**Kick-off memo: light column and boom welding manipulator, 2 x 2 m**

Small tank and vessel shops still weld long and round seams by hand. They need a column and boom manipulator that carries a gas-shielded wire torch steadily along or over the work. We expect to sell 40 a year at a middle price, so cost matters, but not before safety.

**Work**
- Strokes: 2 m vertical, 2 m horizontal. The wire tip must cover 0.7 to 2.3 m above the floor and 1.0 to 2.5 m from the column's axis.
- Payload: 100 kg at the boom's tip, welding head included, at full reach, on a levelled floor without anchors.
- Boom speed: steady from 0.2 to 1.8 m/min. Lift: at least 0.8 m/min.
- One person swings it by hand through a full turn. Once locked, it holds against 150 N at the torch.
- Torch trim: 40 mm each way across the seam and in height; 40 degrees of work angle and 10 degrees of travel angle each way.
- If the lift's drive or suspension fails, the load drops 150 mm at most.

**Site**
- Height up to 4.2 m, feet within a 1.5 m square, mass up to 1,000 kg.
- Dusty indoor workshop with spatter. Cabinet and motors to IP55.
- 400 V three-phase, 2 kVA. Electrical equipment to EN 60204-1.

**Must accept**
- 300 mm wire spools to EN ISO 544, machine torches with a 38 mm barrel, and the customer's welding source with its gas and start lead.
- A customer's shelf low on the column, 30 kg in all, centred 200 mm off its face.

**Making**
We are a general machine builder with welding, turning, sawing, laser cutting, grinding, bending, milling, gear cutting and painting. Suppliers cast, forge, mould, extrude, heat-treat, print and make circuit boards. Our milling table takes 2,440 mm; longer or taller work goes to a portal mill.

## Design

**1. What tips it over**

The flange at the boom's tip stands 2,495 mm from the column's axis at full reach. The payload gives 981 N x 2.495 m = 2.45 kN m. The boom, about 150 kg with its centre 1.07 m out, adds 1.6 kN m. With the boom's 303 mm offset in front of the column's axis, the tilt is about 4.1 kN m.

Loaded, the machine weighs about 9.2 kN, so its feet must stand more than 4.1 / 9.2 = 0.45 m from the axis, measured to the edge between two feet. A plain plate with feet 900 mm apart would have no margin. Four box-tube legs put the feet at 870 mm radius, which is 615 mm to the edge: 5.7 kN m against 4.1.

**2. A swing that stays low and protects the cables**

Two taper bearings 300 mm apart would each carry 4.1 / 0.3 = 14 kN and need a tall post. A toothless ball slewing ring takes the tilt in 56 mm of height.

Four screw clamps press brass pads on the column flange. At 15 N m, an M16 screw gives about 4.7 kN. Through the jaw's lever, 4.7 x 0.94 x 0.15 friction x 0.207 m x 4 = 0.55 kN m, or about 190 N at the torch, 2.85 m out.

Cables hang from the column, so the swing must end. A fixed stop would lose the width of stop and pin from the turn. A loose dog inside the ring is pushed over by a pin and allows 180 degrees each way, ending on rubber.

**3. A column stiff enough for the torch**

The column is 200 mm square tube with a 6 mm wall. With the saddle at the top, the payload's moment tilts it by 2.45 kN m x 2.68 m / EI = 1.1 mrad, which lowers the flange 2.7 mm. A 150 mm tube of the same wall would lower it 6.5 mm.

The boom is 120 x 220 x 5 mm tube. Over the 2,280 mm beyond its outer guide blocks the payload bends it 0.9 mm; 80 x 160 x 5 mm would give 2.4 mm.

Both slides run on size 30 profile rails. Plain rollers on the tubes would cost less, but would follow the tubes' errors and need resetting as they wear. The boom's blocks are 430 mm apart, so each carries about 4.1 / 0.43 / 2 = 5 kN.

**4. Lifting 390 kg, and catching it**

Saddle, boom and payload are about 390 kg. With the guides' friction the chain pulls about 3.9 kN.
- *Full counterweight:* even a 180 mm bar, about the widest that fits the column, would be 2 m long and leave 1.1 m of travel.
- *Screw:* it would hang the load on a wearing nut, along a thread open to spatter.
- *Roller chain (chosen):* at full payload a 10B chain would run slightly above its 3.8 kN working figure. A 12B chain breaks at 29 kN, 7.4 times the load. A 32 kg weight inside the column keeps its tail taut.

The motor gives 2.5 N m x 600 x 0.33 / 0.0639 m = 7.7 kN at the sprocket, rated 7 kN, against 3.6 kN needed, as the tail weight takes 0.3 kN of the chain's pull. The speed is 1,400 / 600 x 400 mm = 933 mm/min. A load monitor cuts off at 6 kN. Worms and a spring brake hold the load at rest.

The chain also holds a pawl clear of catch blocks welded at 85 mm pitch. Its lever is 31 mm and the spring's is 80 mm, so the pawl starts to move when the pull falls to 590 N x 80 / 31 = 1.5 kN. The empty saddle pulls about 2.7 kN. A sprocket that runs free leaves only about 0.6 kN, so a failed drive is caught as well as a parted chain.

**5. Running the boom at welding speed**

A screw would need end bearings and a cover over the full stroke. A module 2 rack needs only a seat. A 20-tooth pinion at 1,400 / 80 rpm gives 2.2 m/min. The gearbox's 33 N m on a 20 mm radius is 1.65 kN, rated 1.5 kN, against about 200 N needed. An inverter with an encoder on the motor holds low speeds. Slots in the gearbox's plate set the mesh.

**6. Straight seats on welded tubes**

At 40 a year, laser-cut plate, sawn stock and MAG welding in S235 beat castings, which need patterns. Welding bends tubes, so rail and rack seats go on as bar with stock to spare. After stress relief and straightening they are milled, each with a shoulder that locates its rail or rack. The column goes to the portal mill. The boom's rail seats are 2,560 mm long, beyond our 2,440 mm table, so each is two butted lengths and the boom is moved on between cuts.

Shafts are turned. The pinion, which stands far out of its gearbox, is cut from quenched and tempered 42CrMo4.

**7. The head, and the lines that follow it**

A bought cross slide and a slotted swivel aim the torch. Wire leaves the spool on a tangent and runs straight through the feeder.

The head's cables and gas hose run in a cable chain of 125 mm bend radius from the saddle to a tray on the boom. The cabinet rides behind the column on the saddle, so the column needs no second chain. The lift motor's lead hangs from it in a free loop, clipped to the column near mid-stroke. The supply passes an isolator low on the column.

Both emergency stops drop both drives and the welding source's start lead.

**8. Bought parts**

Slewing ring, rails and blocks, gearmotors, chain and sprockets, pillow block, feet, buffers, switches, enclosure and switchgear, pendant, cable chain, feeder, cross slide and torch.

**Making**
1. Cut plates and bars; turn shafts.
2. Weld the base, then mill the ring's seat.
3. Weld, stress-relieve and straighten column and boom; mill their seats. The column's flange is milled square to its rail seats.
4. Weld cheeks and arms to the saddle, mill its eight block seats, then add shelf and anvils.
5. Blast and paint, with seats and threads masked.

**Assembly and service**
1. Level the base; fit ring, dog, clamp feet, column and clamp jaws.
2. Lower the tail weight in through the cap. Its link is later reached through covered holes in the column's back.
3. Fit saddle with pawl, then the lift drive and chain.
4. Fit boom, boom drive, cable chain, cabinet and head.
5. Wire it, set limits and load monitor, and test the pawl with the sprocket free.

**Check against the brief**
- Strokes 2 x 2 m: met by the lift, missed by about 1% by the boom. The limit switches stop each slide 7 to 12 mm before either buffer, so 2,000 mm between the buffers falls short. The lift has 2,024 mm, which leaves 2,024 - 2 x 12 = 2,000 mm. The extra lies at its lower end: 12 mm more at the top would leave the saddle's cable clips only 7 mm under the cap, and they keep 19 mm. At the lowest lift the pendant hangs 16 mm above the clamp screws. Both gaps are to be checked with the buffers pressed. The pendant must be off its hook that low: its lead leaves it downward and can't bend within 16 mm, and a shelf as wide as its bracket reaches 30 mm under it. The boom has 2,000 mm, which leaves 1,976 mm. It needs 24 mm more, with longer rails and its rack moved along, and the cable chain must be laid out anew for that travel, as its lower run has only 2.5 mm of room over the tray. Wire tip 0.58 to 2.58 m high and 0.83 to 2.8 m out: met.
- 100 kg without anchors: met, 5.7 against 4.1 kN m.
- Speeds: met, 2.2 and 0.93 m/min. Steadiness from 0.2 m/min: to be tested.
- Full turn: met, 180 degrees each way; the effort by hand is to be tested. 150 N hold: about 190 N calculated, to be tested.
- Drop of 150 mm: the blocks' pitch is 85 mm, but the pawl needs time to swing in; to be tested, once the shock on pawl, pin and blocks has been calculated.
- Torch trim: met, 50 mm, 45 and 15 degrees.
- Height 3,700 mm and feet and legs within 1,360 mm: met. Mass: met; I budgeted 750 kg, and the pieces add up to about 855 kg.
- 400 V, 2 kVA: met in running, at about 1.4 kVA; the lift motor's starting current of 5 A is 3.5 kVA for a moment. That stays open: the lift needs an inverter, unless the buyer confirms that the supply bears such a start. IP55 for cabinet and motors, and EN 60204-1: to be tested. Dust and spatter on the slides: not shown. The blocks have wipers and the slewing ring is sealed, but rails, rack and lift chain lie open, and covers for them are to be worked out.
- Spool, torch and source: met, with room for a 300 x 103 mm spool, a 38 mm torch holder, and a plug with gas coupling and start contact. Shelf: met. The bracket's screws hold, as 59 N m over rows 70 mm apart is 0.4 kN on each upper one. The shelf is bolted through two holes in the bracket's lip, 22 mm inside its edge: 294 N x 0.14 m / 0.022 m is 1.9 kN, or 0.9 kN on each M8 screw.
- Safety before cost: missed. A snagged lift can tip the machine, and the boom's tail can crush someone; what both need stands below.
- Price: not costed.

**Trade-offs, and what they still need**
- Unanchored, a torch or boom tip that snags at full height can tip the machine at about 1.6 kN m / 2.97 m = 540 N. The inverter therefore limits the boom to 400 N until the feet's M12 anchors are in. The lift can pull a snagged flange with 6 - 3.9 = 2.1 kN, which is 2.1 x 1.88 m = 3.9 kN m about the edge between two feet, so a cut-out that senses the column's tilting moment must stop both drives first; its sensor, the sensor's place and its setting are to be worked out and tested.
- The payload's sag changes by over 3 mm along the stroke, and the boom's own weight adds about 2 mm with the saddle at the top. The operator trims it by hand; whether that keeps the torch steady enough must be tried in a weld.
- The retracted boom's tail, with its cable tray, reaches 2,370 mm behind the axis. It could crush someone there, so a pressure-sensitive edge across its end must stop the boom. The way of its lead along the boom and its place in the safety relay's loop are to be worked out, and the edge is to be tested.
- The welding head itself isn't IP55. Its feeder has a motor, so the buyer is still to be asked whether the brief's IP55 covers it; if so, the feeder must be changed for one to IP55.

The model that follows has neither the tilt cut-out, nor the edge on the boom's tail, nor the boom's full stroke, nor covers for rails, rack and lift chain, and I won't release it without them.

design.py (build123d, millimetres) builds the pieces and their assembly, and ends with product, the parts list, where each made piece names the folder of its shop programs. Its other words: bodies: what moves as one, the first standing still; joins: how the copies of a body hold; joints: a tree, each at 0 in the pose drawn; stops: copies that meet at the end of a range; loops: pins that close a linkage; couples: gears, screws, belts and cables; followers: pushed along until they touch; springs: their two ends; cables: drawn only; order: each copy with the way it comes from, and how far; show: about six seconds of the product at work; beside: lies by the product; pushed: stays until it is moved on; yearly: how many are made in a year; spec: the ratings, loads, sizes and flows of such a product; drives: what moves each axis; tools: tool points with their payload. Part 1 of 6:

FILE: design.py
"""Column and boom welding manipulator, 2 x 2 m: hand slew, chain lift, rack-driven boom, gas-shielded wire head."""

import math
from functools import cache

from build123d import *


CUT = Mode.SUBTRACT
LOW = (Align.CENTER, Align.CENTER, Align.MIN)


def grid(xs, ys):
    return [(x, y) for x in xs for y in ys]


def both(half, about=0):
    return (about - half, about + half)


def row(first, pitch, count):
    return [first + pitch * k for k in range(count)]


def polar(radius, angle):
    return (radius * math.cos(math.radians(angle)), radius * math.sin(math.radians(angle)))


def circle_of(diameter, count, start=0):
    return [polar(diameter / 2, start + 360 * k / count) for k in range(count)]


# ---------------------------------------------------------------- metric threads and fasteners
PITCH = {3: 0.5, 4: 0.7, 5: 0.8, 6: 1, 8: 1.25, 10: 1.5, 12: 1.75, 16: 2, 20: 2.5}
TAP_DRILL = {3: 2.5, 4: 3.3, 5: 4.2, 6: 5, 8: 6.8, 10: 8.5, 12: 10.2, 16: 14, 20: 17.5}
CLEAR = {3: 3.2, 4: 4.5, 5: 5.5, 6: 6.6, 8: 9, 10: 11, 12: 13.5, 16: 17.5, 20: 22}
CAP_HEAD = {3: 5.5, 4: 7, 5: 8.5, 6: 10, 8: 13, 10: 16, 12: 18, 16: 24}
HEX = {5: (8, 3.5, 4.7), 6: (10, 4, 5.2), 8: (13, 5.3, 6.8), 10: (16, 6.4, 8.4), 12: (18, 7.5, 10.8), 16: (24, 10, 14.8), 20: (30, 12.5, 18)}  # flats, head, nut
LOCK_NUT = {8: (12.2, 9.2), 12: (16.9, 14.4), 16: (22.6, 19.6)}  # ISO 7040: collar, height
WASHER = {8: (8.4, 16, 1.6), 12: (13, 24, 2.5)}  # ISO 7089
HEAVY_WASHER = (13, 30, 6)  # DIN 7349
SPRING_WASHER = (8.4, 18, 2)  # DIN 6796, pressed flat
BUTTON_HEAD = {5: (9.5, 2.75), 6: (10.5, 3.3), 8: (14, 4.4)}
SUNK_HEAD = 2.24  # ISO 10642, times the thread's diameter
LEAD_IN = 0.5

# ---------------------------------------------------------------- travel
# From buffer to buffer. The limit switches open up to 12 mm before either end, so the lift has 24 mm more than its stroke
LIFT_DOWN, LIFT_UP, LIFT_SPEED = 424, 1600, 15
BOOM_IN, BOOM_OUT, BOOM_SPEED = 1420, 580, 36
SLEW_SWING = 180  # each way from square to the base
PAYLOAD_KG = 100  # all that the boom's tip carries, the welding head and its wire included; for a levelled machine without anchors

# ---------------------------------------------------------------- base
BASE_TURN = 4
BASE_W, BASE_T, BASE_BORE, BASE_TOP = 710, 20, 330, 215
LEG_W, LEG_H, LEG_WALL, LEG_CORNER, LEG_END, LEG_MITRE = 100, 150, 5, 8, 850, 40
LEG_Z = BASE_TOP - BASE_T - LEG_H
HUB_W, HUB_WALL = 120, 5
WALL_T, WALL_OUT = 8, 350
WALL_HALF = WALL_OUT - WALL_T / 2 - LEG_W / 2 * math.sqrt(2)
FOOT_R, FOOT_D, FOOT_H, FOOT_M = 870, 105, 145, 20
FOOT_BOLTS = [(0, y) for y in both(38)]  # each pad takes two M12 floor anchors
TOE_W, TOE_T = 72, 20

# ---------------------------------------------------------------- slewing ring, 414 mm raceway, and its clamps
RING_OD, RING_ID, RING_RACE, RING_GAP, RING_H, RACE_H = 486, 342, 414, 1.5, 56, 44.5
RING_BALL = 20
OUTER_BOLTS, INNER_BOLTS = circle_of(460, 24, 7.5), circle_of(368, 24, 7.5)  # the stock ring's two patterns
REGISTER, REGISTER_PLAY = 2, 0.4  # the ring is centred in a recess above and below
RING_Z = BASE_TOP - REGISTER
BASE_SEAT = (RING_RACE - 14, RING_OD + REGISTER_PLAY)
FLANGE_D, FLANGE_T, FLANGE_BORE, FLANGE_CBORE = 436, 25, 160, (20, 13)  # the tail weight can be set down on the rim of the bore
FLANGE_SEAT, FLANGE_DRAINS = (RING_ID - 6, RING_RACE - RING_GAP + REGISTER_PLAY), grid(both(80), both(80))
FLANGE_Z = RING_Z + RING_H - REGISTER
COLUMN_Z = FLANGE_Z + FLANGE_T
CLAMP_R, CLAMP_W, CLAMP_M = 308, 60, 16  # the screw's radius; sizes along a clamp count from the screw
CLAMP_FOOT_X, CLAMP_FOOT_W, CLAMP_FOOT_T = (-63, 44), 108, 12
CLAMP_BOLTS = grid((-18, 26), both(43))
PAD_X, PAD_L, PAD_W, PAD_T, PAD_SCREWS = -101, 22, 56, 8, both(17)
JAW_Z = COLUMN_Z + PAD_T
POST_L, POST_GAP, POST_SEAT = 70, 3, (CLAMP_M + 0.5, 3)  # the screw's tip stands in the seat and keeps the jaw from swivelling
POST_H = JAW_Z - POST_GAP - BASE_TOP - CLAMP_FOOT_T
JAW_X, JAW_T, FULCRUM_X, FULCRUM_L, CLAMP_SCREW_L = (-112, POST_L / 2), 20, -49, 120, 30
# The slew's stop lies inside the ring. A pin under the flange carries a dog over to one of two rubber buffers: one full turn and no more
SLEW_PIN_R, SLEW_PIN_D, SLEW_PIN_L = 102, 30, 45
DOG_R, DOG_X, DOG_W, DOG_H, DOG_STOP = 40, (-20, 124), 30, 45, 106
DOG_SLEEVE_L = DOG_H + 0.5
SLEW_STOP = dict(lug=(40, 46), hole=25, m=8, buffer=(40, 30))
DOG_SWING = math.degrees(math.asin((SLEW_PIN_D + DOG_W) / 2 / (SLEW_PIN_R - DOG_R)))
TONGUE = [(18, 25), (BASE_BORE / 2, 225)]  # one flank of the base plate's tongue that carries them

# ---------------------------------------------------------------- size 30 profile rails and flange blocks
RAIL_W, RAIL_H, RAIL_PITCH, RAIL_EDGE, RAIL_CBORE = 28, 26, 80, 20, (14, 12)
BLOCK_W, BLOCK_H, BLOCK_L, BLOCK_STEEL, BLOCK_FLANGE, BLOCK_BODY, BLOCK_LIFT = 90, 42, 98, 70, 16, 60, 6
BLOCK_HOLES = grid(both(26), both(36))
# The seats are bar with stock to spare. Each weldment is stress-relieved and straightened; then its seats are milled side by side,
# each with a shoulder that its rail or rack is pushed against
SEAT_Y, SEAT_STOCK, SHOULDER_H = (-15, 20), 5, 3.5  # across a rail, from its middle
# A boom rail is longer than the milling table, so its seat is two butted lengths; the weldment is moved on and clocked in on the finished one
SEAT_LENGTHS = 2

# ---------------------------------------------------------------- column
COLUMN_W, COLUMN_WALL, COLUMN_CORNER, COLUMN_L = 200, 6, 10, 3115
COLUMN_HALF = COLUMN_W / 2
CAP_Z = COLUMN_Z + COLUMN_L
LIFT_GAUGE, LIFT_RAIL_L, LIFT_RAIL_Z = 170, 3000, 400
LIFT_RAIL_HOLES = row(RAIL_EDGE, RAIL_PITCH, 38)
LIFT_SEAT_RUNOUT = 17  # the seats end short of the cap plate, so that their cutter can run out
LIFT_SEAT_H, LIFT_SEAT_L, LIFT_SEAT_THREAD = 30, CAP_Z - LIFT_SEAT_RUNOUT - LIFT_RAIL_Z, 18
LIFT_RAIL_Y = -COLUMN_HALF - LIFT_SEAT_H
CATCH_W, CATCH_H, CATCH_OUT, CATCH_PITCH, CATCH_COUNT, CATCH_Z = 40, 30, 22, 85, 26, 1129
LADDER_W, LADDER_T, LADDER_END = 60, 8, 60  # the strip spreads a caught load over the column's wall
LADDER_L = (CATCH_COUNT - 1) * CATCH_PITCH + 2 * LADDER_END
CAP_W, CAP_Y, CAP_T = 400, (-305, 105), 20
CHAIN_SLOT_W, CHAIN_SLOT_Y, TAIL_HOLE = 50, -240, 40
CAP_HOLE = 184  # the tail weight goes in and out here; the drive plate covers it
# Two pairs of core-drilled holes in the column's back let fingers and pliers reach the tail weight's link: the lower with the weight set down, the upper at full lift.
# They lie off the middle, where the weight's guides rub
HATCH, HATCH_AT, HATCH_SCREWS = (92, 230, 3), [(-46, z) for z in (770, 1370)], grid(both(28), both(104))
HAND_HOLE, HAND_HOLES = 76, [(x, z + v) for x, z in HATCH_AT for v in both(48)]
GUSSET, GUSSET_T, GUSSET_Y, GUSSET_TOE = 70, 10, 70, 12
PAD_PLATE, PAD_PLATE_Y, PAD_PLATE_Z, PAD_PLATE_HOLES = (110, 140, 12), 30, 420, grid(both(28), (-25, 45))
PLATFORM_Y, PLATFORM_Z, PLATFORM_LIP, PLATFORM_T, PLATFORM_BEND = (-12, 200), (350, 500), 48, 6, 8
LUG_T, BUFFER_STUD = 20, 20  # end stops
BOOM_STOP = dict(lug=(40, 42), hole=22, m=8, buffer=(30, 20))
LIFT_STOP = dict(lug=(80, 82), hole=42, m=12, buffer=(75, 40))  # the rubber bears 6 kN at 1.4 MPa
LIFT_STOP_Y, LUG_GUSSETS, BUFFER_PAD, BUFFER_PAD_T, BUFFER_PAD_GAP = 50, both(30), 75, 12, 7  # the pads run this far clear of the column
STRIKER_L, STRIKER_W, STRIKER_T, STRIKER_RAMP, STRIKER_HOLES = 80, 25, 10, 30, both(13)  # their screws end flush inside the column
STRIKER_LEAD = STRIKER_L / 2 - 14  # its middle lies this far past the switch's roller at the end of the travel
SWITCH_GAP, SWITCH_PRESS, SWITCH_M, SWITCH_SEAT = 14, 4, 12, 12
SWITCH_BUSH, SWITCH_NUT, SWITCH_BODY = 22, 6, 34  # each switch is screwed in to its setting, roller in line, and locked by its nut
SOCKET_L, PLUG_GRIP, PLUG_H, PLUG_OUT = 12, 10, 14, 28  # M12 socket and angled plug, IEC 61076-2-101

# ---------------------------------------------------------------- lift drive
DRIVE_X, DRIVE_Y, DRIVE_T = (-195, 150), (-312, 40), 15
DRIVE_SCREWS = [(-170, -50), (-170, 5), (125, -50), (125, 5), (42, -290)]
DRIVE_Z = CAP_Z + CAP_T
# Worm boxes: centres, half length, half width, output over the base, height, hub, bore, side flange, wheel, worm, wall
BOX_90 = dict(centres=90, half=103, side=65, base=103, height=238, hub=50, bore=35, flange=160, wheel=140, worm=38, wall=11)
BOX_40 = dict(centres=40, half=50, side=35, base=50, height=121, hub=30, bore=18, flange=87, wheel=58, worm=21.5, wall=6)
LIFT_BOX_X, SHAFT_Y = -120, -205
SHAFT_Z = DRIVE_Z + DRIVE_T + BOX_90["base"]
LIFT_BOX_FEET = grid(both(50), both(70))
FIRST_STAGE_Y, LIFT_MOTOR_X = -165, 72
LIFT_RATIOS = (60, 10)
# Motors: frame diameter, frame length, cowl length, flange, shaft, rotor, core length, terminal box
MOTOR_71 = dict(d=138, frame=155, cowl=90, flange=160, shaft=14, rotor=66, core=80, box=(84, 84, 36))
MOTOR_63 = dict(d=118, frame=125, cowl=55, flange=90, shaft=11, rotor=56, core=60, box=(72, 72, 30))
CHAIN_PITCH, CHAIN_ROLLER, TOOTH_W = 19.05, 12.07, 11.1  # ISO 606 12B-1
CHAIN_PIN, CHAIN_PLATE_H, CHAIN_PLATE_T, CHAIN_INSIDE = 5.72, 16.1, 1.85, 15.7  # its connecting link
SPROCKET_TEETH, IDLER_TEETH = 21, 15
SPROCKET_R = CHAIN_PITCH / 2 / math.sin(math.pi / SPROCKET_TEETH)
IDLER_R = CHAIN_PITCH / 2 / math.sin(math.pi / IDLER_TEETH)
CHAIN_Y = SHAFT_Y - SPROCKET_R
SPROCKET_HUB, SPROCKET_END = 70, 60
SHAFT_D, SHAFT_COLLAR, SHAFT_TAIL, SHAFT_FIT = BOX_90["bore"], 42, 30, 0.02
HUB_HALF_90, HUB_HALF_40 = BOX_90["side"] + 5, BOX_40["side"] + 4
SHAFT_X = (LIFT_BOX_X - HUB_HALF_90 + 1, LIFT_BOX_X + HUB_HALF_90, -TOOTH_W / 2, SPROCKET_END - 1, 118)  # end, collar, seat, tail, end
KEY_35, KEY_18, KEY_TIGHT = (10, 8, 5), (6, 6, 3.5), 0.03  # DIN 6885: width, height, depth in the shaft; keyways P9
LIFT_KEYS = ((LIFT_BOX_X, 90), (28, 56))  # middle and length
SHAFT_THREAD = 28
PILLOW_X, PILLOW_H, PILLOW_L, PILLOW_W, PILLOW_FOOT, PILLOW_HOLES = 92, 43, 165, 48, 17, both(60.5)  # UCP206
PILLOW_SLOT, SHIM_T = (20, 17), 0.5  # the shim is peeled until the pillow block is in line with the gearbox
PEDESTAL_W, PEDESTAL_L, PEDESTAL_H, PEDESTAL_THREAD, PEDESTAL_STOCK = 50, 170, BOX_90["base"] - PILLOW_H - SHIM_T, 22, 0.5
IDLER_Y, IDLER_UP, IDLER_BORE, IDLER_WIDE, IDLER_GAP = -IDLER_R, 55, 16, 18, 34
IDLER_Z = DRIVE_Z + DRIVE_T + IDLER_UP
IDLER_CHEEK_W, IDLER_CHEEK_T, SPACER_D = 60, 10, 24
WEIGHT_D, WEIGHT_L, WEIGHT_TOP, WEIGHT_THREAD, GUIDE_D, GUIDE_T = 110, 420, 2900, 24, 180, 10  # 310 N, over twice what keeps the loaded chain in its teeth
SLEEVE_D, SLEEVE_L, SLEEVE_PLAY = 20, GUIDE_T + 0.5, 0.5  # the screws clamp steel, not the guides
ANCHOR_D, ANCHOR_EYE, ANCHOR_L, ANCHOR_THREAD, ANCHOR_HOLE = 15, 7, 62, 38, 5.85

# ---------------------------------------------------------------- saddle; heights count from the boom's centre
BOOM_Z = 1372
SADDLE_T, SADDLE_HALF_W, SADDLE_HALF_H, SADDLE_TOP_HALF, SADDLE_SIDE_HALF = 20, 355, 388, 150, 140
BLOCK_SEAT, BLOCK_SEAT_DEPTH, BLOCK_SEAT_CORNER = (104, 92), 3, 6  # milled after welding: along and across the rail
SADDLE_BACK = LIFT_RAIL_Y - BLOCK_H + BLOCK_SEAT_DEPTH
SADDLE_FACE = SADDLE_BACK - SADDLE_T
SADDLE_WINDOW = (170, 170, 20)
LIFT_BLOCKS = grid(both(LIFT_GAUGE / 2), both(320))
BOOM_GAUGE, BOOM_BLOCK_X = 140, 215
BOOM_BLOCKS = grid(both(BOOM_BLOCK_X), both(BOOM_GAUGE / 2))
DATUM_SHIFT = (BLOCK_SEAT[1] - BLOCK_W) / 2  # the left lift blocks and the upper boom blocks lie against a wall of their seats; the others follow their rail
LIFT_BLOCK_SEATS = [(x + DATUM_SHIFT * (x < 0), z) for x, z in LIFT_BLOCKS]
BOOM_BLOCK_SEATS = [(x, z + DATUM_SHIFT * (z > 0)) for x, z in BOOM_BLOCKS]
LIFT_BLOCK_HOLES = [(x + v, z + u) for x, z in LIFT_BLOCKS for u, v in BLOCK_HOLES]
BOOM_BLOCK_HOLES = [(x + u, z + v) for x, z in BOOM_BLOCKS for u, v in BLOCK_HOLES]
PIVOT_Y, PIVOT_Z, PIVOT_D, BUSH_D, PIVOT_HEAD = -238, 326, 16, 20, (26, 5)
CHEEK_T, CHEEK_GAP, CHEEK_OUT, CHEEK_V = 15, 34, 100, (-120, 42)  # u and v count from the pivot, toward the column and up
CHEEK_FRONT = SADDLE_FACE - CHEEK_OUT - PIVOT_Y
# The saddle pulls the chain with 2.7 kN at least; if it falls, the tail weight leaves 0.6 kN in it. The spring (14.8 N/mm, 590 N) starts to throw the pawl
# at 1.53 kN, and still holds 0.8 kN when it is thrown: the chain's eye lies level with the pivot, so that its lever stays 31 mm
SPRING_V, SPRING_D, SPRING_WIRE, SPRING_COILS, SPRING_FREE = -80, 24, 3.5, 12, 98
SPRING_POCKET, SPRING_IN_PAWL, SPRING_IN_BAR, SPIGOT_THREAD = 25, 44, 14, 15
SPRING_L, SPRING_U = SPRING_IN_PAWL + SPRING_IN_BAR, CHEEK_FRONT + SPRING_IN_PAWL
PAWL_T, PAWL_SWING, PAWL_TOP, PAWL_NECK, PAWL_LUG = 25, 14, 22, -16, (-54, -32)  # the chain's anchor is screwed through the lug
PAWL_OUTLINE = [(PAWL_NECK, PAWL_TOP), (22, PAWL_TOP), (30, -50), (100, -120), (100, -130), (52, -120), (SPRING_U, -112),
                (SPRING_U, PAWL_LUG[0]), (CHEEK_FRONT, PAWL_LUG[0]), (CHEEK_FRONT, PAWL_LUG[1]), (PAWL_NECK, PAWL_LUG[1])]
PAWL_WINDOW_W, PAWL_WINDOW_LOW = 30, -134
SENSOR_AT, SENSOR_GAP, SENSOR_L = (2, -103), 2, 60  # it sees the pawl while the chain holds it back
BAR_V, BAR_H, BAR_T, BAR_CBORE, BAR_THREAD = -70, 70, 20, (11, 8), 26  # its screws are long enough to draw the spring together
BAR_ROWS = both(25)
BAR_HOLES = grid(both((CHEEK_GAP + CHEEK_T) / 2), BAR_ROWS)
ARM_T, ARM_H, ARM_X, ARM_END, ARM_Z = SWITCH_SEAT, 140, COLUMN_HALF + SWITCH_GAP, 168, BOOM_Z + 40
ARM_BOLTS = [(147, z) for z in both(45)]
LIFT_SWITCHES = ((-55, 35), (-10, -35))  # y and height of the upper and the lower limit
SHELF_X, SHELF_W, SHELF_OUT, BOOM_SWITCH_Y = 170, 50, 135, (-272, -305)
ANVIL, ANVIL_X, ANVIL_UP = (20, 40, 45), (278, -345), -28  # the boom's buffers meet these

# ---------------------------------------------------------------- boom
BOOM_H, BOOM_W, BOOM_WALL, BOOM_CORNER, BOOM_X = 220, 120, 5, 8, (-1900, 915)
BOOM_SEAT_T = 15
BOOM_RAIL_Y = SADDLE_FACE - BLOCK_H + BLOCK_SEAT_DEPTH
BOOM_BACK = BOOM_RAIL_Y - BOOM_SEAT_T
BOOM_FRONT, BOOM_Y = BOOM_BACK - BOOM_W, BOOM_BACK - BOOM_W / 2
BOOM_TOP, BOOM_BOTTOM = BOOM_Z + BOOM_H / 2, BOOM_Z - BOOM_H / 2
BOOM_RAIL_L, BOOM_RAIL_SPARE = 2550, 6
BOOM_RAIL_X = -BOOM_BLOCK_X - BLOCK_L / 2 - BOOM_IN - BOOM_RAIL_SPARE
BOOM_RAIL_HOLES = row(35, RAIL_PITCH, 32)
BOOM_SEAT_L = len(BOOM_RAIL_HOLES) // SEAT_LENGTHS * RAIL_PITCH
BOOM_SEAT_HOLES = [(x, 0) for x in row(RAIL_PITCH / 2, RAIL_PITCH, BOOM_SEAT_L // RAIL_PITCH)]
BOOM_STOPS = (ANVIL_X[0] + ANVIL[0] / 2 + BOOM_OUT, ANVIL_X[1] - ANVIL[0] / 2 - BOOM_IN)
END_T, HEAD_FLANGE, HEAD_HOLES = 5, (170, 270, 15), grid(both(45), both(60))
MODULE, PINION_TEETH, BACKLASH, PRESSURE = 2, 20, 0.1, 20
PINION_X, PINION_R, PINION_W, PINION_NECK, PINION_HOLE, PINION_THREAD = -305, MODULE * PINION_TEETH / 2, 22, 25, 52, 14
RACK_W, RACK_TEETH = 20, 330
RACK_L, RACK_X = RACK_TEETH * math.pi * MODULE, PINION_X - 232 * math.pi * MODULE
RACK_HOLES, RACK_HOLE_UP = row(16, 120, 18), 10
RACK_SEAT_Y, RACK_BACK = (-RACK_HOLE_UP, 15), RACK_W - MODULE - RACK_HOLE_UP  # from the row of screws
ADJUSTER, ADJUSTER_SLOTS, ADJUSTER_PLAY = (100, 204, 12), [(30, 82), (30, -82), (-30, -82)], 6
BOOM_BOX_OUT, BOOM_BOX_FLANGE, BOOM_BOX_PILOT, BOOM_BOX_HOLES, BOOM_MOTOR_X = 67, 95, 60, circle_of(87, 4, 45), 66
BOOM_BOX_Y, BOOM_RATIO, BOOM_KEY_L = SADDLE_BACK + ADJUSTER[2] + BOOM_BOX_OUT, 80, 50
PINION_Z = (1 - HUB_HALF_40, HUB_HALF_40, BOOM_BOX_Y - BOOM_RAIL_Y - 1 - PINION_W, BOOM_BOX_Y - BOOM_RAIL_Y - 1)  # end, neck, teeth, end
BOOM_STRIKER_X = (SHELF_X + BOOM_OUT + STRIKER_LEAD, SHELF_X - BOOM_IN - STRIKER_LEAD)

# ---------------------------------------------------------------- cable tray and cable chain
TRAY_L, TRAY_Y, TRAY_W, TRAY_H, TRAY_T = 1230, -309, 130, 34, 1.5
TRAY_X = row(-1510, TRAY_L, 2)  # two lengths, butted
TRAY_SLOT, TRAY_SLOT_UP = (18, 7), 17
TRAY_SLOTS, TRAY_SCREWS = row(23, 32, 38), row(50, 565, 3)
LINK_PITCH, LINK_H, LINK_W, LINK_SIDE, LINK_PIN, LINK_COUNT, LOOP_R = 70, 55, 120, 12, 12, 21, 125
FIXED_END_X, MOVING_END_X, END_FOOT, END_HOLES = 370, -100, 78, [(-48, y) for y in both(22)]
MOVING_END_SCREWS = [(MOVING_END_X + u, v) for u, v in END_HOLES]
LINK_LIFT, LINK_SWING = 2.5, 35
LOWER_RUN_Z = BOOM_TOP + TRAY_T + LINK_H / 2 + LINK_LIFT
UPPER_RUN_Z = LOWER_RUN_Z + 2 * LOOP_R
OUTRIGGER_W, OUTRIGGER_H, OUTRIGGER_WALL, OUTRIGGER_L = 60, 80, 5, 200
OUTRIGGER_X, OUTRIGGER_Z = FIXED_END_X + END_HOLES[0][0], UPPER_RUN_Z - LINK_H / 2 - OUTRIGGER_H / 2
WING_T, WING_SCREWS = 8, [(190, 137), (270, 137)]
WING_OUTLINE = [(168, 121), (292, 121), (292, 210), (372, 272), (372, 368), (290, 368), (168, 210)]
CLIP_X, BACK_CLIP = (-62, 100), (-155, 0)  # the clip behind the saddle
STRAP, STRAP_UP = (48, 22), 15  # inside of a clip's strap

# ---------------------------------------------------------------- cabinet
CABINET_W, CABINET_H, CABINET_D, CABINET_T, DOOR_D = 500, 700, 280, 1.5, 20
CABINET_Y, CABINET_Z = 176, ARM_Z
CABINET_FLOOR, CABINET_ROOF = CABINET_Z - CABINET_H / 2, CABINET_Z + CABINET_H / 2
PILLARS, PILLAR_H, PILLAR_THREAD = grid(both(212), both(312)), 26, 12
CROSS_W, CROSS_T, CROSS_UP = 50, 6, 322
UPRIGHT_W, UPRIGHT_T, UPRIGHT_L = 40, 5, 670
PANEL = (452, 652, 5)
PANEL_FACE = CABINET_Y + PILLAR_H + PANEL[2]
DIN_L, DIN_X, DIN_UP, DIN_SCREWS = 270, 65, (215, 45, -225), both(125)  # seen from the door: right and up
INVERTER, INVERTER_AT, INVERTER_HOLES = (72, 143, 128), (-150, 150), grid(both(28), both(78))
BOARD, BOARD_AT, BOARD_HOLES, STANDOFF_D, STANDOFF_H = (160, 90, 1.6), (-125, -70), grid((-75, 0, 75), both(40)), 4.2, 12
BOARD_TERMINALS = {"supply": (-56, 38), "start": (-24, 38), "outputs": (38, 38), "pendant": (-38, -38), "limits": (38, -38)}  # middles of the screw terminals
GLAND_PLATE, GLAND_AT, GLAND_SCREWS = (390, 100, 5), (-35, 305), grid((-183, 0, 183), both(40))
BIG_GLANDS, SMALL_GLANDS, SOCKET_X, SOCKET_SCREWS, SOCKET_INSERT = row(-95, 38, 4), grid(row(50, 26, 5), both(16))[:9], -150, both(26), 12
GLAND_WINDOW = (GLAND_PLATE[0] - 44, GLAND_PLATE[1] - 36)
GASKET_T, GASKET_GAP = 2, 1.6  # EPDM, squeezed by a fifth; the screws that pass the cabinet's floor get thread sealant
GLAND_TOP = CABINET_FLOOR - GASKET_GAP
GLAND_OUT, LEAD_DROP = 36, 50  # at the lowest lift, the leads to the column still hang straight for this drop under their glands
LEAD_BEND_Z = GLAND_TOP - GLAND_OUT - LEAD_DROP - LIFT_DOWN / 2  # their loop's bend rolls half as far as the saddle runs
BEACON_AT, BEACON_D, BEACON_BASE, BEACON_H, BEACON_SCREWS = (-108, 230), 90, 24, 160, both(28)
BEACON_SPIGOT, BEACON_SPIGOT_H = 85, 10  # the dome screws onto the base
PENDANT_AT, PENDANT, PENDANT_TOP = (-215, 205), (60, 70, 200), 1000  # at the lowest lift it still clears the clamp screws
HOOK_D, HOOK_R, HOOK_DROP, HOOK_ABOVE = 6, 12, 25, 10
STOP_Y, STOP_UP = 395, 230  # the emergency stop sits in the right wall, so that the door carries no wires but its earth
ISOLATOR, ISOLATOR_AT, ISOLATOR_HOLES = (90, 130, 80), (30, 680), [(0, v) for v in both(74)]  # on the column's right face, in reach at any lift
ISOLATOR_GLANDS, ISOLATOR_FLOOR, ISOLATOR_SWITCH = [(u, 40) for u in both(18)], 8, (54, 68)
DOOR_EARTH, DOOR_STUD = (-190, -180), 12
ARM_EARTH, COLUMN_EARTH = (120, -10), (40, 1800)  # saddle and column have earth screws of their own, on masked spots
DOOR_LOCKS, DOOR_HINGES = [(238, z) for z in both(220)], both(250)

# ---------------------------------------------------------------- welding head
SPOOL_X, SPOOL_Y, SPOOL_Z = -1440, -322, 1680
COVER_R, COVER_WALL, COVER_SEAM, COVER_D, COVER_BOSS = 157, 3, 66, 128, 58
SPOOL_D, SPOOL_W, SPOOL_HUB, COIL_R, HUB_FLANGE = 300, 103, 50, 138, 5  # EN ISO 544
OUTLET_OUT, OUTLET_X, OUTLET_D, OUTLET_L = COVER_WALL + HUB_FLANGE + SPOOL_W / 2, (-105, -30), 34, 56
WIRE_Y, WIRE_Z = SPOOL_Y - OUTLET_OUT, SPOOL_Z - COIL_R  # the wire leaves the coil's middle on a tangent, and runs straight through outlet and feeder
SPOOL_ARM_T, SPOOL_ARM_BEND, SPOOL_ARM_X, SPOOL_ARM_W, SPOOL_ARM_FOOT, SPOOL_ARM_RISE = 8, 10, -1565, 90, 68, 50
SPOOL_ARM_HOLES, HUB_STUD = grid(both(28), (30, 56)), 25
FEEDER_AT, FEEDER_HOLES, FEEDER_WIRE, FEEDER_GUIDES = (-1805, WIRE_Y), grid(both(52), (70, 115)), WIRE_Z - BOOM_TOP, (-100, 110)
FEEDER_KNOBS = (Plane((0, -12, FEEDER_WIRE), x_dir=(1, 0, 0), z_dir=(0, -1, 0)), Plane((75, 22, 120), x_dir=(0, 1, 0), z_dir=(1, 0, 0)))
HEAD_BOX, HEAD_BOX_AT, HEAD_BOX_HOLES = (100, 108, 50), (-1822, 20), [(x, 0) for x in both(58)]
JUNCTION, JUNCTION_AT, JUNCTION_HOLES = (58, 64, 40), (-1556, 46), [(0, v) for v in both(40)]
VALVE_AT, VALVE_HOLES = (-1492, 74), [(x, -2) for x in both(24)]
HEAD_PLATE = (170, 160, 10)
# A cross slide sets the torch across the seam and in height; a swivel on it gives the work angle and the travel angle
SLIDE_TRAVEL, SLIDE_W, SLIDE_BED, SLIDE_H, SLIDE_END, SLIDE_DROP, SLIDE_PLAY, CARRIAGE_L = 50, 80, 15, 56, 12, 70, 0.05, 90
SLIDE_AXIS, SLIDE_SCREW, SLIDE_LEAD, SLIDE_WHEEL, SLIDE_HOLES, SLIDE_CBORE = 32, 12, 2, 46, grid(both(70), both(30)), (11, 7)
WORK_ANGLE, TRAVEL_ANGLE = 45, 15
SWIVEL_T, SWIVEL_BEND, SWIVEL_X, SWIVEL_FOOT, SWIVEL_LEG, SWIVEL_THREAD = 6, 8, (-48, 16), 95, 145, 14
SWIVEL_PIVOT, SWIVEL_R, TILT_PIVOT, TILT_R = (0, 58), 32, (-24, 125), 50
SWIVEL_HOLES = [(x, 0) for x in both(SWIVEL_R / 2)]
TORCH_OUT, TORCH_D, HOLDER_W, HOLDER_T, HOLDER_SLIT, HOLDER_CAP, HOLDER_SCREWS, HOLDER_THREAD = 150, 38, 80, 20, 3, 32, both(29), 18
TILT_HOLES = row(75, TILT_R, 2)  # from the torch: pivot and clamp
SWIVEL_FACE, SWIVEL_Z = BOOM_X[0] - HEAD_FLANGE[2] - HEAD_PLATE[2] - 2 * SLIDE_H, BOOM_Z - SLIDE_DROP + SWIVEL_R / 2
TORCH_AT = (SWIVEL_FACE - TILT_PIVOT[1] - TILT_HOLES[0], BOOM_Y - SWIVEL_PIVOT[1] - HOLDER_W / 2, SWIVEL_Z + TILT_PIVOT[0])
TORCH_UP, TORCH_DOWN = 60, 300
CONDUIT_R, CONDUIT_RISE = 130, 95  # the wire conduit's bow is its slack for slides and swivel


# ================================================================ features that many pieces share
def block(x, y, z, mode=Mode.ADD):
    """A box between two values on each axis."""
    with Locations((min(x), min(y), min(z))):
        Box(abs(x[1] - x[0]), abs(y[1] - y[0]), abs(z[1] - z[0]), align=Align.MIN, mode=mode)


def boss(d, span, points=((0, 0),), plane=Plane.XY, mode=Mode.ADD):
    """Cylinders square to a plane, from one height over it to another."""
    with Locations(*[plane.location * Pos(u, v, min(span)) for u, v in points]):
        Cylinder(d / 2, abs(span[1] - span[0]), align=LOW, mode=mode)


def holes(d, points=((0, 0),), plane=Plane.XY, depth=None):
    with Locations(*[plane.location * Pos(u, v) for u, v in points]):
        Hole(d / 2, depth)


def turned(outline):
    """A body of revolution about Z from (radius, z) corners."""
    with BuildPart() as body:
        with BuildSketch(Plane.XZ):
            Polygon(*outline, align=None)
        revolve(axis=Axis.Z)
    return body.part


def sink(outline, points, plane):
    with Locations(*[plane.location * Pos(u, v) for u, v in points]):
        add(turned(outline), mode=CUT)


def blind_threads(m, depth, points=((0, 0),), plane=Plane.XY):
    """Tapped holes that are drilled three pitches deeper, and end in the drill's point."""
    core, drilled = TAP_DRILL[m] / 2, depth + 3 * PITCH[m]
    sink([(0, 0), (m / 2, 0), (m / 2, -depth), (core, -depth), (core, -drilled), (0, -drilled - core * math.tan(math.radians(31)))], points, plane)


def countersinks(m, points, plane):
    holes(CLEAR[m], points, plane)
    sink([(0, 0), (m * SUNK_HEAD / 2, 0), (0, -m * SUNK_HEAD / 2)], points, plane)


def top(z):
    return Plane.XY.offset(z)


def underside(z=0):
    """Looks down, with x as it is and y reversed."""
    return Plane((0, 0, z), x_dir=(1, 0, 0), z_dir=(0, 0, -1))


def box_section(w, h, wall, corner):
    with BuildSketch() as section:
        RectangleRounded(w, h, corner)
        RectangleRounded(w - 2 * wall, h - 2 * wall, corner - wall, mode=CUT)
    return section.sketch


def shape(corners, radius=0):
    with BuildSketch() as outline:
        Polygon(*corners, align=None)
        if radius:
            fillet(outline.vertices(), radius)
    return outline.sketch


def rounded(w, h, radius, at=(0, 0)):
    with BuildSketch() as outline:
        with Locations(at):
            RectangleRounded(w, h, radius)
    return outline.sketch


def prism(sketch, plane, span, mode=Mode.ADD):
    extrude(plane.offset(min(span)) * sketch, abs(span[1] - span[0]), dir=plane.z_dir, mode=mode)


def slots(length, width, points, turn=0):
    with BuildSketch() as pattern:
        with Locations(*points):
            SlotOverall(length, width, rotation=turn)
    return pattern.sketch


def arc_slot(pivot, radius, middle, swing):
    """Its ends meet an M8 screw that has swung so far each way."""
    half = swing - math.degrees((CLEAR[8] - 8) / 2 / radius)
    with BuildSketch() as slot:
        with BuildLine() as path:
            CenterArc(pivot, radius, middle - half, 2 * half)
        SlotArc(path.line.edge(), CLEAR[8])
    return slot.sketch


def ring_seat(inner, outer):
    with BuildSketch() as seat:
        Circle(outer / 2)
        Circle(inner / 2, mode=CUT)
    return seat.sketch


def shouldered_seat(length, across, shoulder, height):
    """A bar along x; what it carries lies against the shoulder on its +y side."""
    with BuildPart() as seat:
        block((0, length), across, (0, height + SHOULDER_H))
        block((0, length), (across[0], shoulder), (height, height + SHOULDER_H), CUT)
    return seat.part


def hexagon(flats):
    with BuildSketch() as outline:
        RegularPolygon(flats / 2, 6, major_radius=False)
    return outline.sketch


def bent_corner(foot, leg, t, radius):
    """Section of sheet bent square, with the outside of its corner at the origin."""
    with BuildSketch() as section:
        Polygon((0, 0), (foot, 0), (foot, t), (t, t), (t, leg), (0, leg), align=None)
        fillet(section.vertices().sort_by_distance((0, 0, 0))[0], radius + t)
        fillet(section.vertices().sort_by_distance((t, t, 0))[0], radius)
    return section.sketch


# ================================================================ base: a weldment (MAG fillets)
CLAMP_TURNS = row(45, 90, 4)


def swung(point, angle):
    turn = math.radians(angle)
    return (point[0] * math.cos(turn) - point[1] * math.sin(turn), point[0] * math.sin(turn) + point[1] * math.cos(turn))


BASE_CLAMP_HOLES = [swung((CLAMP_R + u, v), turn) for turn in CLAMP_TURNS for u, v in CLAMP_BOLTS]
BASE_FULCRUM_HOLES = [polar(CLAMP_R + FULCRUM_X, turn) for turn in CLAMP_TURNS]
BASE_M12_HOLES = OUTER_BOLTS + [(DOG_R, 0)]


@cache
def make_base_plate():
    with BuildPart() as plate:
        extrude(rounded(BASE_W, BASE_W, 10), BASE_T)
        with BuildSketch() as bore:
            Circle(BASE_BORE / 2)
            add(shape([(x, -y) for x, y in TONGUE] + TONGUE[::-1]), mode=CUT)
            fillet(bore.vertices(), 10)
        extrude(amount=BASE_T, mode=CUT)
        prism(ring_seat(*BASE_SEAT), top(BASE_T), (-REGISTER, 0), CUT)
        holes(12, BASE_M12_HOLES)
        holes(10, BASE_CLAMP_HOLES)
        holes(CLAMP_M, BASE_FULCRUM_HOLES)
    return plate.part


@cache
def make_slew_dog():  # it turns on a sleeve that its screw clamps
    with BuildPart() as dog:
        block(DOG_X, both(DOG_W / 2), (0, DOG_H))
        holes(SLEEVE_D + SLEEVE_PLAY)
    return dog.part


@cache
def make_slew_pin():
    with BuildPart() as pin:
        Cylinder(SLEW_PIN_D / 2, SLEW_PIN_L, align=LOW)
    return pin.part


@cache
def make_base_hub():
    with BuildPart() as hub:
        extrude(box_section(HUB_W, HUB_W, HUB_WALL, LEG_CORNER), LEG_H)
    return hub.part


@cache
def make_leg():
    with BuildPart() as leg:
        prism(box_section(LEG_W, LEG_H, LEG_WALL, LEG_CORNER), Plane.YZ, (HUB_W / 2, LEG_END + LEG_H))
        split(bisect_by=Plane((LEG_END, 0, 0), z_dir=(math.cos(math.radians(LEG_MITRE)), 0, math.sin(math.radians(LEG_MITRE)))), keep=Keep.BOTTOM)
        holes(CLEAR[FOOT_M], [(FOOT_R, 0)], top(-LEG_H / 2), 2 * LEG_WALL)
    return leg.part


@cache
def make_base_wall():
    with BuildPart() as wall:
        lean = WALL_T / 2
        extrude(shape([(-WALL_HALF + lean, -lean), (WALL_HALF - lean, -lean), (WALL_HALF + lean, lean), (-WALL_HALF - lean, lean)]), LEG_H / 2, both=True)
    return wall.part


@cache
def make_toe_plate():
    with BuildPart() as toe:
        extrude(rounded(TOE_W, TOE_W, 5), TOE_T)
        holes(FOOT_M)
    return toe.part


# ================================================================ slew clamps
# The screw jacks the jaw's tail up from the post. The jaw rocks under the head of its fulcrum screw and presses its pad on the column flange with
# 94% of the screw's force: at 15 N m on each screw the four hold 550 N m.
@cache
def make_clamp_foot():
    with BuildPart() as foot:
        extrude(rounded(CLAMP_FOOT_X[1] - CLAMP_FOOT_X[0], CLAMP_FOOT_W, 5, (sum(CLAMP_FOOT_X) / 2, 0)), CLAMP_FOOT_T)
        holes(CLEAR[10], CLAMP_BOLTS)
        holes(CLEAR[CLAMP_M], [(FULCRUM_X, 0)])
    return foot.part


@cache
def make_clamp_post():
    with BuildPart() as post:
        Box(POST_L, CLAMP_W, POST_H, align=LOW)
        holes(POST_SEAT[0], plane=top(POST_H), depth=POST_SEAT[1])
    return post.part


@cache
def make_clamp_jaw():
    with BuildPart() as jaw:
        block(JAW_X, both(CLAMP_W / 2), (0, JAW_T))
        holes(CLAMP_M)
        countersinks(CLAMP_M, [(FULCRUM_X, 0)], top(JAW_T))
        holes(CLEAR[5], [(PAD_X, y) for y in PAD_SCREWS])
    return jaw.part


@cache
def make_clamp_pad():
    with BuildPart() as pad:
        extrude(rounded(PAD_L, PAD_W, 3), PAD_T)
        holes(5, [(0, y) for y in PAD_SCREWS])
    return pad.part


# ================================================================ column: a weldment (MAG fillets), its rail seats and the ring's seat milled afterwards
LIFT_STRIKERS = ((LIFT_SWITCHES[0][0], ARM_Z + LIFT_SWITCHES[0][1] + LIFT_UP + STRIKER_LEAD),
                 (LIFT_SWITCHES[1][0], ARM_Z + LIFT_SWITCHES[1][1] - LIFT_DOWN - STRIKER_LEAD))
DRIVE_CLIP, COLUMN_CLIPS = (22, 70), (2550, 1700)  # the lower clip, near the middle of the glands' stroke, carries the lift's hanging loop
COLUMN_BACK_HOLES = [(DRIVE_CLIP[0], z) for z in COLUMN_CLIPS] + [COLUMN_EARTH] + [(x + u, z + v) for x, z in HATCH_AT for u, v in HATCH_SCREWS]
COLUMN_SIDE_HOLES = [(y, z + dz) for y, z in LIFT_STRIKERS for dz in STRIKER_HOLES] + [(ISOLATOR_AT[0] + u, ISOLATOR_AT[1] + v) for u, v in ISOLATOR_HOLES]
LIFT_SEAT_HOLES = [(x, 0) for x in LIFT_RAIL_HOLES]


@cache
def make_column_flange():
    with BuildPart() as flange:
        Cylinder(FLANGE_D / 2, FLANGE_T, align=LOW)
        holes(FLANGE_BORE)
        extrude(ring_seat(*FLANGE_SEAT), REGISTER, mode=CUT)
        holes(CLEAR[8], FLANGE_DRAINS)
        holes(CLEAR[12], INNER_BOLTS)
        holes(FLANGE_CBORE[0], INNER_BOLTS, top(FLANGE_T), FLANGE_CBORE[1])
    return flange.part


@cache
def make_column_tube():
    with BuildPart() as tube:
        extrude(box_section(COLUMN_W, COLUMN_W, COLUMN_WALL, COLUMN_CORNER), COLUMN_L)
        holes(5, [(y, z - COLUMN_Z) for y, z in COLUMN_SIDE_HOLES], Plane.YZ.offset(COLUMN_HALF), 2 * COLUMN_WALL)
        holes(5, [(x, z - COLUMN_Z) for x, z in COLUMN_BACK_HOLES], Plane.XZ.offset(-COLUMN_HALF), 2 * COLUMN_WALL)
        holes(HAND_HOLE, [(x, z - COLUMN_Z) for x, z in HAND_HOLES], Plane.XZ.offset(-COLUMN_HALF), 2 * COLUMN_WALL)
    return tube.part


@cache
def make_hand_hole_cover():  # its screws end short of the column's inside
    with BuildPart() as cover:
        extrude(rounded(*HATCH[:2], 10), HATCH[2])
        holes(CLEAR[5], HATCH_SCREWS)
    return cover.part


@cache
def make_lift_rail_seat():
    with BuildPart() as seat:
        add(shouldered_seat(LIFT_SEAT_L, SEAT_Y, RAIL_W / 2, LIFT_SEAT_H))
        blind_threads(8, LIFT_SEAT_THREAD, LIFT_SEAT_HOLES, top(LIFT_SEAT_H))
    return seat.part


@cache
def make_left_rail_seat():
    with BuildPart() as seat:
        add(make_lift_rail_seat())
        mirror(about=Plane.XZ, mode=Mode.REPLACE)
    return seat.part


@cache
def make_ladder_strip():
    with BuildPart() as strip:
        block((0, LADDER_L), both(LADDER_W / 2), (0, LADDER_T))
    return strip.part


@cache
def make_catch_block():
    with BuildPart() as catch:
        Box(CATCH_W, CATCH_H, CATCH_OUT, align=LOW)
    return catch.part


def chain_ways(front, tail):
    """The slot for the chain's front strand and the hole for its tail."""
    prism(slots(2 * (CHAIN_SLOT_Y - front), CHAIN_SLOT_W, [(0, front)], 90), Plane.XY, (0, CAP_T), CUT)
    holes(tail)


@cache
def make_cap_plate():
    with BuildPart() as cap:
        extrude(rounded(CAP_W, CAP_Y[1] - CAP_Y[0], 15, (0, sum(CAP_Y) / 2)), CAP_T)
        chain_ways(CAP_Y[0], CAP_HOLE)
        holes(12, DRIVE_SCREWS)
    return cap.part


@cache
def make_cap_gusset():
    with BuildPart() as gusset:
        extrude(shape([(0, -GUSSET_TOE), (0, -GUSSET), (GUSSET_TOE, -GUSSET), (GUSSET, -GUSSET_TOE), (GUSSET, 0), (GUSSET_TOE, 0)]), GUSSET_T)
    return gusset.part


@cache
def make_foot_pad():
    with BuildPart() as pad:
        extrude(rounded(PAD_PLATE[0], PAD_PLATE[1], 5), PAD_PLATE[2])
        holes(8, PAD_PLATE_HOLES)
    return pad.part


PLATFORM_HOLES = [(PAD_PLATE_Y - u, PAD_PLATE_Z - PLATFORM_Z[0] + v) for u, v in PAD_PLATE_HOLES]
PLATFORM_LIP_HOLES = [(26, y) for y in both(70, -sum(PLATFORM_Y) / 2)]  # for the shelf's own M8 screws


@cache
def make_platform_bracket():
    """Takes a shelf for a small power source. The lip points along +x, the plate stands in the yz plane."""
    with BuildPart() as bracket:
        prism(bent_corner(PLATFORM_LIP, PLATFORM_Z[1] - PLATFORM_Z[0], PLATFORM_T, PLATFORM_BEND), Plane.XZ, PLATFORM_Y)
        holes(CLEAR[8], [(-y, z) for y, z in PLATFORM_HOLES], Plane.YZ)
        holes(CLEAR[8], PLATFORM_LIP_HOLES)
    return bracket.part


def buffer_lug(stop):
    with BuildPart() as lug:
        with BuildSketch() as outline:
            Rectangle(*stop["lug"], align=(Align.CENTER, Align.MIN))
            fillet(outline.vertices().group_by(Axis.Y)[-1], 8)
        extrude(amount=LUG_T)
        holes(stop["m"], [(0, stop["hole"])])
    return lug.part


@cache
def make_stop_lug():
    return buffer_lug(BOOM_STOP)


@cache
def make_lift_stop_lug():
    return buffer_lug(LIFT_STOP)


@cache
def make_slew_stop_lug():
    return buffer_lug(SLEW_STOP)


@cache
def make_striker():
    with BuildPart() as striker:
        run = STRIKER_T / 2 / math.tan(math.radians(STRIKER_RAMP))
        prism(shape([(-STRIKER_L / 2 - run, 0), (STRIKER_L / 2 + run, 0), (STRIKER_L / 2 - run, STRIKER_T), (run - STRIKER_L / 2, STRIKER_T)]), Plane.XZ, both(STRIKER_W / 2))
        countersinks(5, [(x, 0) for x in STRIKER_HOLES], top(STRIKER_T))
    return striker.part


# ================================================================ lift drive
GEARBOX_SCREWS = [(LIFT_BOX_X + u, SHAFT_Y + v) for u, v in LIFT_BOX_FEET]

@cache
def make_drive_plate():
    with BuildPart() as plate:
        extrude(rounded(DRIVE_X[1] - DRIVE_X[0], DRIVE_Y[1] - DRIVE_Y[0], 10, (sum(DRIVE_X) / 2, sum(DRIVE_Y) / 2)), DRIVE_T)
        boss(COLUMN_W, (0, DRIVE_T))
        chain_ways(DRIVE_Y[0], TAIL_HOLE)
        holes(5, [DRIVE_CLIP])
        holes(CLEAR[12], DRIVE_SCREWS)
        countersinks(12, [(x, -y) for x, y in GEARBOX_SCREWS], underside())
    return plate.part


@cache
def make_bearing_pedestal():
    with BuildPart() as pedestal:
        Box(PEDESTAL_W, PEDESTAL_L, PEDESTAL_H, align=LOW)
        blind_threads(12, PEDESTAL_THREAD, [(0, y) for y in PILLOW_HOLES], top(PEDESTAL_H))
    return pedestal.part


@cache
def make_idler_cheek():
    with BuildPart() as cheek:
        with BuildSketch() as outline:
            with Locations((0, -IDLER_UP)):
                Rectangle(IDLER_CHEEK_W, IDLER_UP + 24, align=(Align.CENTER, Align.MIN))
            fillet(outline.vertices().group_by(Axis.Y)[-1], 20)
        extrude(amount=IDLER_CHEEK_T)
        holes(IDLER_BORE + 0.5)
    return cheek.part


def stepped(steps, z0, z1, chamfer=LEAD_IN):
    """A shaft's outline from (diameter, where that step ends), with a lead-in at both ends and on each shoulder."""
    corners, z = [(0, z0)], z0
    for k, (d, end) in enumerate(steps):
        end = z1 if end is None else end
        before, after = steps[k - 1][0] if k else 0, steps[k + 1][0] if k + 1 < len(steps) else 0
        corners += [(d / 2 - chamfer, z), (d / 2, z + chamfer)] if before < d - 2.5 * chamfer else [(d / 2, z)]
        corners += [(d / 2, end - chamfer), (d / 2 - chamfer, end)] if after < d - 2.5 * chamfer else [(d / 2, end)]
        z = end
    return corners + [(0, z1)]


SPACER_OUTLINE = stepped([(SPACER_D, None)], 0, (IDLER_GAP - IDLER_WIDE) / 2)


@cache
def make_idler_spacer():
    with BuildPart() as spacer:
        add(turned(SPACER_OUTLINE))
        holes(IDLER_BORE + 0.5)
    return spacer.part


def keyway(key, shaft_d, middle, length):
    """A closed keyway on the +y side of a shaft along Z."""
    prism(slots(length, key[0] - KEY_TIGHT, [(0, middle)], 90), Plane.XZ, (-shaft_d / 2 + key[2], -shaft_d), CUT)


LIFT_SHAFT_OUTLINE = stepped([(SHAFT_D - SHAFT_FIT, SHAFT_X[1]), (SHAFT_COLLAR, SHAFT_X[2]), (SHAFT_D - SHAFT_FIT, SHAFT_X[3]), (SHAFT_TAIL - SHAFT_FIT, None)], SHAFT_X[0], SHAFT_X[4], 1)


@cache
def make_lift_shaft():
    with BuildPart() as shaft:
        add(turned(LIFT_SHAFT_OUTLINE))
        blind_threads(12, SHAFT_THREAD, plane=underside(SHAFT_X[0]))
        for middle, length in LIFT_KEYS:
            keyway(KEY_35, SHAFT_D, middle, length)
    return shaft.part


LIFT_WASHER, PINION_WASHER = (44, 6), (26, 4)


def washer_outline(size):
    return stepped([(size[0], None)], 0, size[1])


def end_washer(size, m):
    with BuildPart() as washer:
        add(turned(washer_outline(size)))
        holes(CLEAR[m])
    return washer.part


@cache
def make_lift_shaft_washer():
    return end_washer(LIFT_WASHER, 12)


@cache
def make_pinion_washer():
    return end_washer(PINION_WASHER, 6)


@cache
def make_tail_weight():  # keeps the chain's tail taut inside the column
    with BuildPart() as weight:
        Cylinder(WEIGHT_D / 2, WEIGHT_L, align=LOW)
        blind_threads(12, WEIGHT_THREAD, plane=top(WEIGHT_L))
        blind_threads(12, WEIGHT_THREAD, plane=underside())
    return weight.part


@cache
def make_weight_guide():
    with BuildPart() as guide:
        Cylinder(GUIDE_D / 2, GUIDE_T, align=LOW)
        holes(SLEEVE_D + SLEEVE_PLAY)
    return guide.part


SLEEVE_OUTLINE, DOG_SLEEVE_OUTLINE = (stepped([(SLEEVE_D, None)], 0, length) for length in (SLEEVE_L, DOG_SLEEVE_L))


def screw_sleeve(outline):
    with BuildPart() as sleeve:
        add(turned(outline))
        holes(CLEAR[12])
    return sleeve.part


@cache
def make_guide_sleeve():
    return screw_sleeve(SLEEVE_OUTLINE)


@cache
def make_dog_sleeve():
    return screw_sleeve(DOG_SLEEVE_OUTLINE)


ANCHOR_OUTLINE = [(0, 0), (5, 0), (6, 1), (6, ANCHOR_THREAD + 4), (ANCHOR_D / 2, ANCHOR_THREAD + 5), (ANCHOR_D / 2, ANCHOR_L - 1), (ANCHOR_D / 2 - 1, ANCHOR_L), (0, ANCHOR_L)]


@cache
def make_chain_anchor():
    """Its head goes between the plates of a 12B connecting link, whose pin passes through the eye."""
    with BuildPart() as anchor:
        add(turned(ANCHOR_OUTLINE))
        holes(ANCHOR_HOLE, [(0, ANCHOR_L - ANCHOR_EYE)], Plane.YZ)
    return anchor.part


# ================================================================ saddle: cheeks and arms are welded on before the blocks' seats are milled, shelf and anvils after
def pawl_window_top():
    """Where the back of the thrown pawl meets the window's front edge."""
    (u0, v0), (u1, v1) = (swung(p, PAWL_SWING) for p in PAWL_OUTLINE[2:4])
    return PIVOT_Z + v0 + (v1 - v0) * (SADDLE_FACE - PIVOT_Y - u0) / (u1 - u0)


ADJUSTER_SCREWS = [(PINION_X + u, v - PINION_R) for u, v in ADJUSTER_SLOTS]
SADDLE_OUTLINE = [(sx * x, sz * z) for sx, sz, order in ((1, 1, 1), (-1, 1, -1), (-1, -1, 1), (1, -1, -1))
                  for x, z in ((SADDLE_HALF_W, SADDLE_SIDE_HALF), (SADDLE_TOP_HALF, SADDLE_HALF_H))[::order]]
CLIP_THREAD = 10


def saddle_blank():
    low, high = PIVOT_Z + PAWL_WINDOW_LOW, pawl_window_top()
    with BuildSketch() as blank:
        add(shape(SADDLE_OUTLINE, 12))
        add(rounded(*SADDLE_WINDOW), mode=CUT)
        add(rounded(PAWL_WINDOW_W, high - low, 3, (0, (low + high) / 2)), mode=CUT)
        with Locations((PINION_X, -PINION_R)):
            Circle(PINION_HOLE / 2, mode=CUT)
    return blank.sketch


@cache
def make_saddle_plate():
    with BuildPart() as plate:
        extrude(saddle_blank(), SADDLE_T, dir=(0, 0, 1))
        holes(CLEAR[10], LIFT_BLOCK_HOLES + BOOM_BLOCK_HOLES)
        holes(8, ADJUSTER_SCREWS + WING_SCREWS)
        for x, z in LIFT_BLOCK_SEATS:
            prism(rounded(*BLOCK_SEAT[::-1], BLOCK_SEAT_CORNER, (x, z)), Plane.XY, (0, BLOCK_SEAT_DEPTH), CUT)
        for x, z in BOOM_BLOCK_SEATS:
            prism(rounded(*BLOCK_SEAT, BLOCK_SEAT_CORNER, (x, z)), top(SADDLE_T), (-BLOCK_SEAT_DEPTH, 0), CUT)
        holes(5, [BACK_CLIP])
        blind_threads(5, CLIP_THREAD, [(x, 0) for x in CLIP_X], Plane((0, SADDLE_HALF_H, SADDLE_T / 2), x_dir=(1, 0, 0), z_dir=(0, 1, 0)))
    return plate.part


@cache
def make_anvil():
    with BuildPart() as anvil:
        Box(*ANVIL, align=LOW)
    return anvil.part
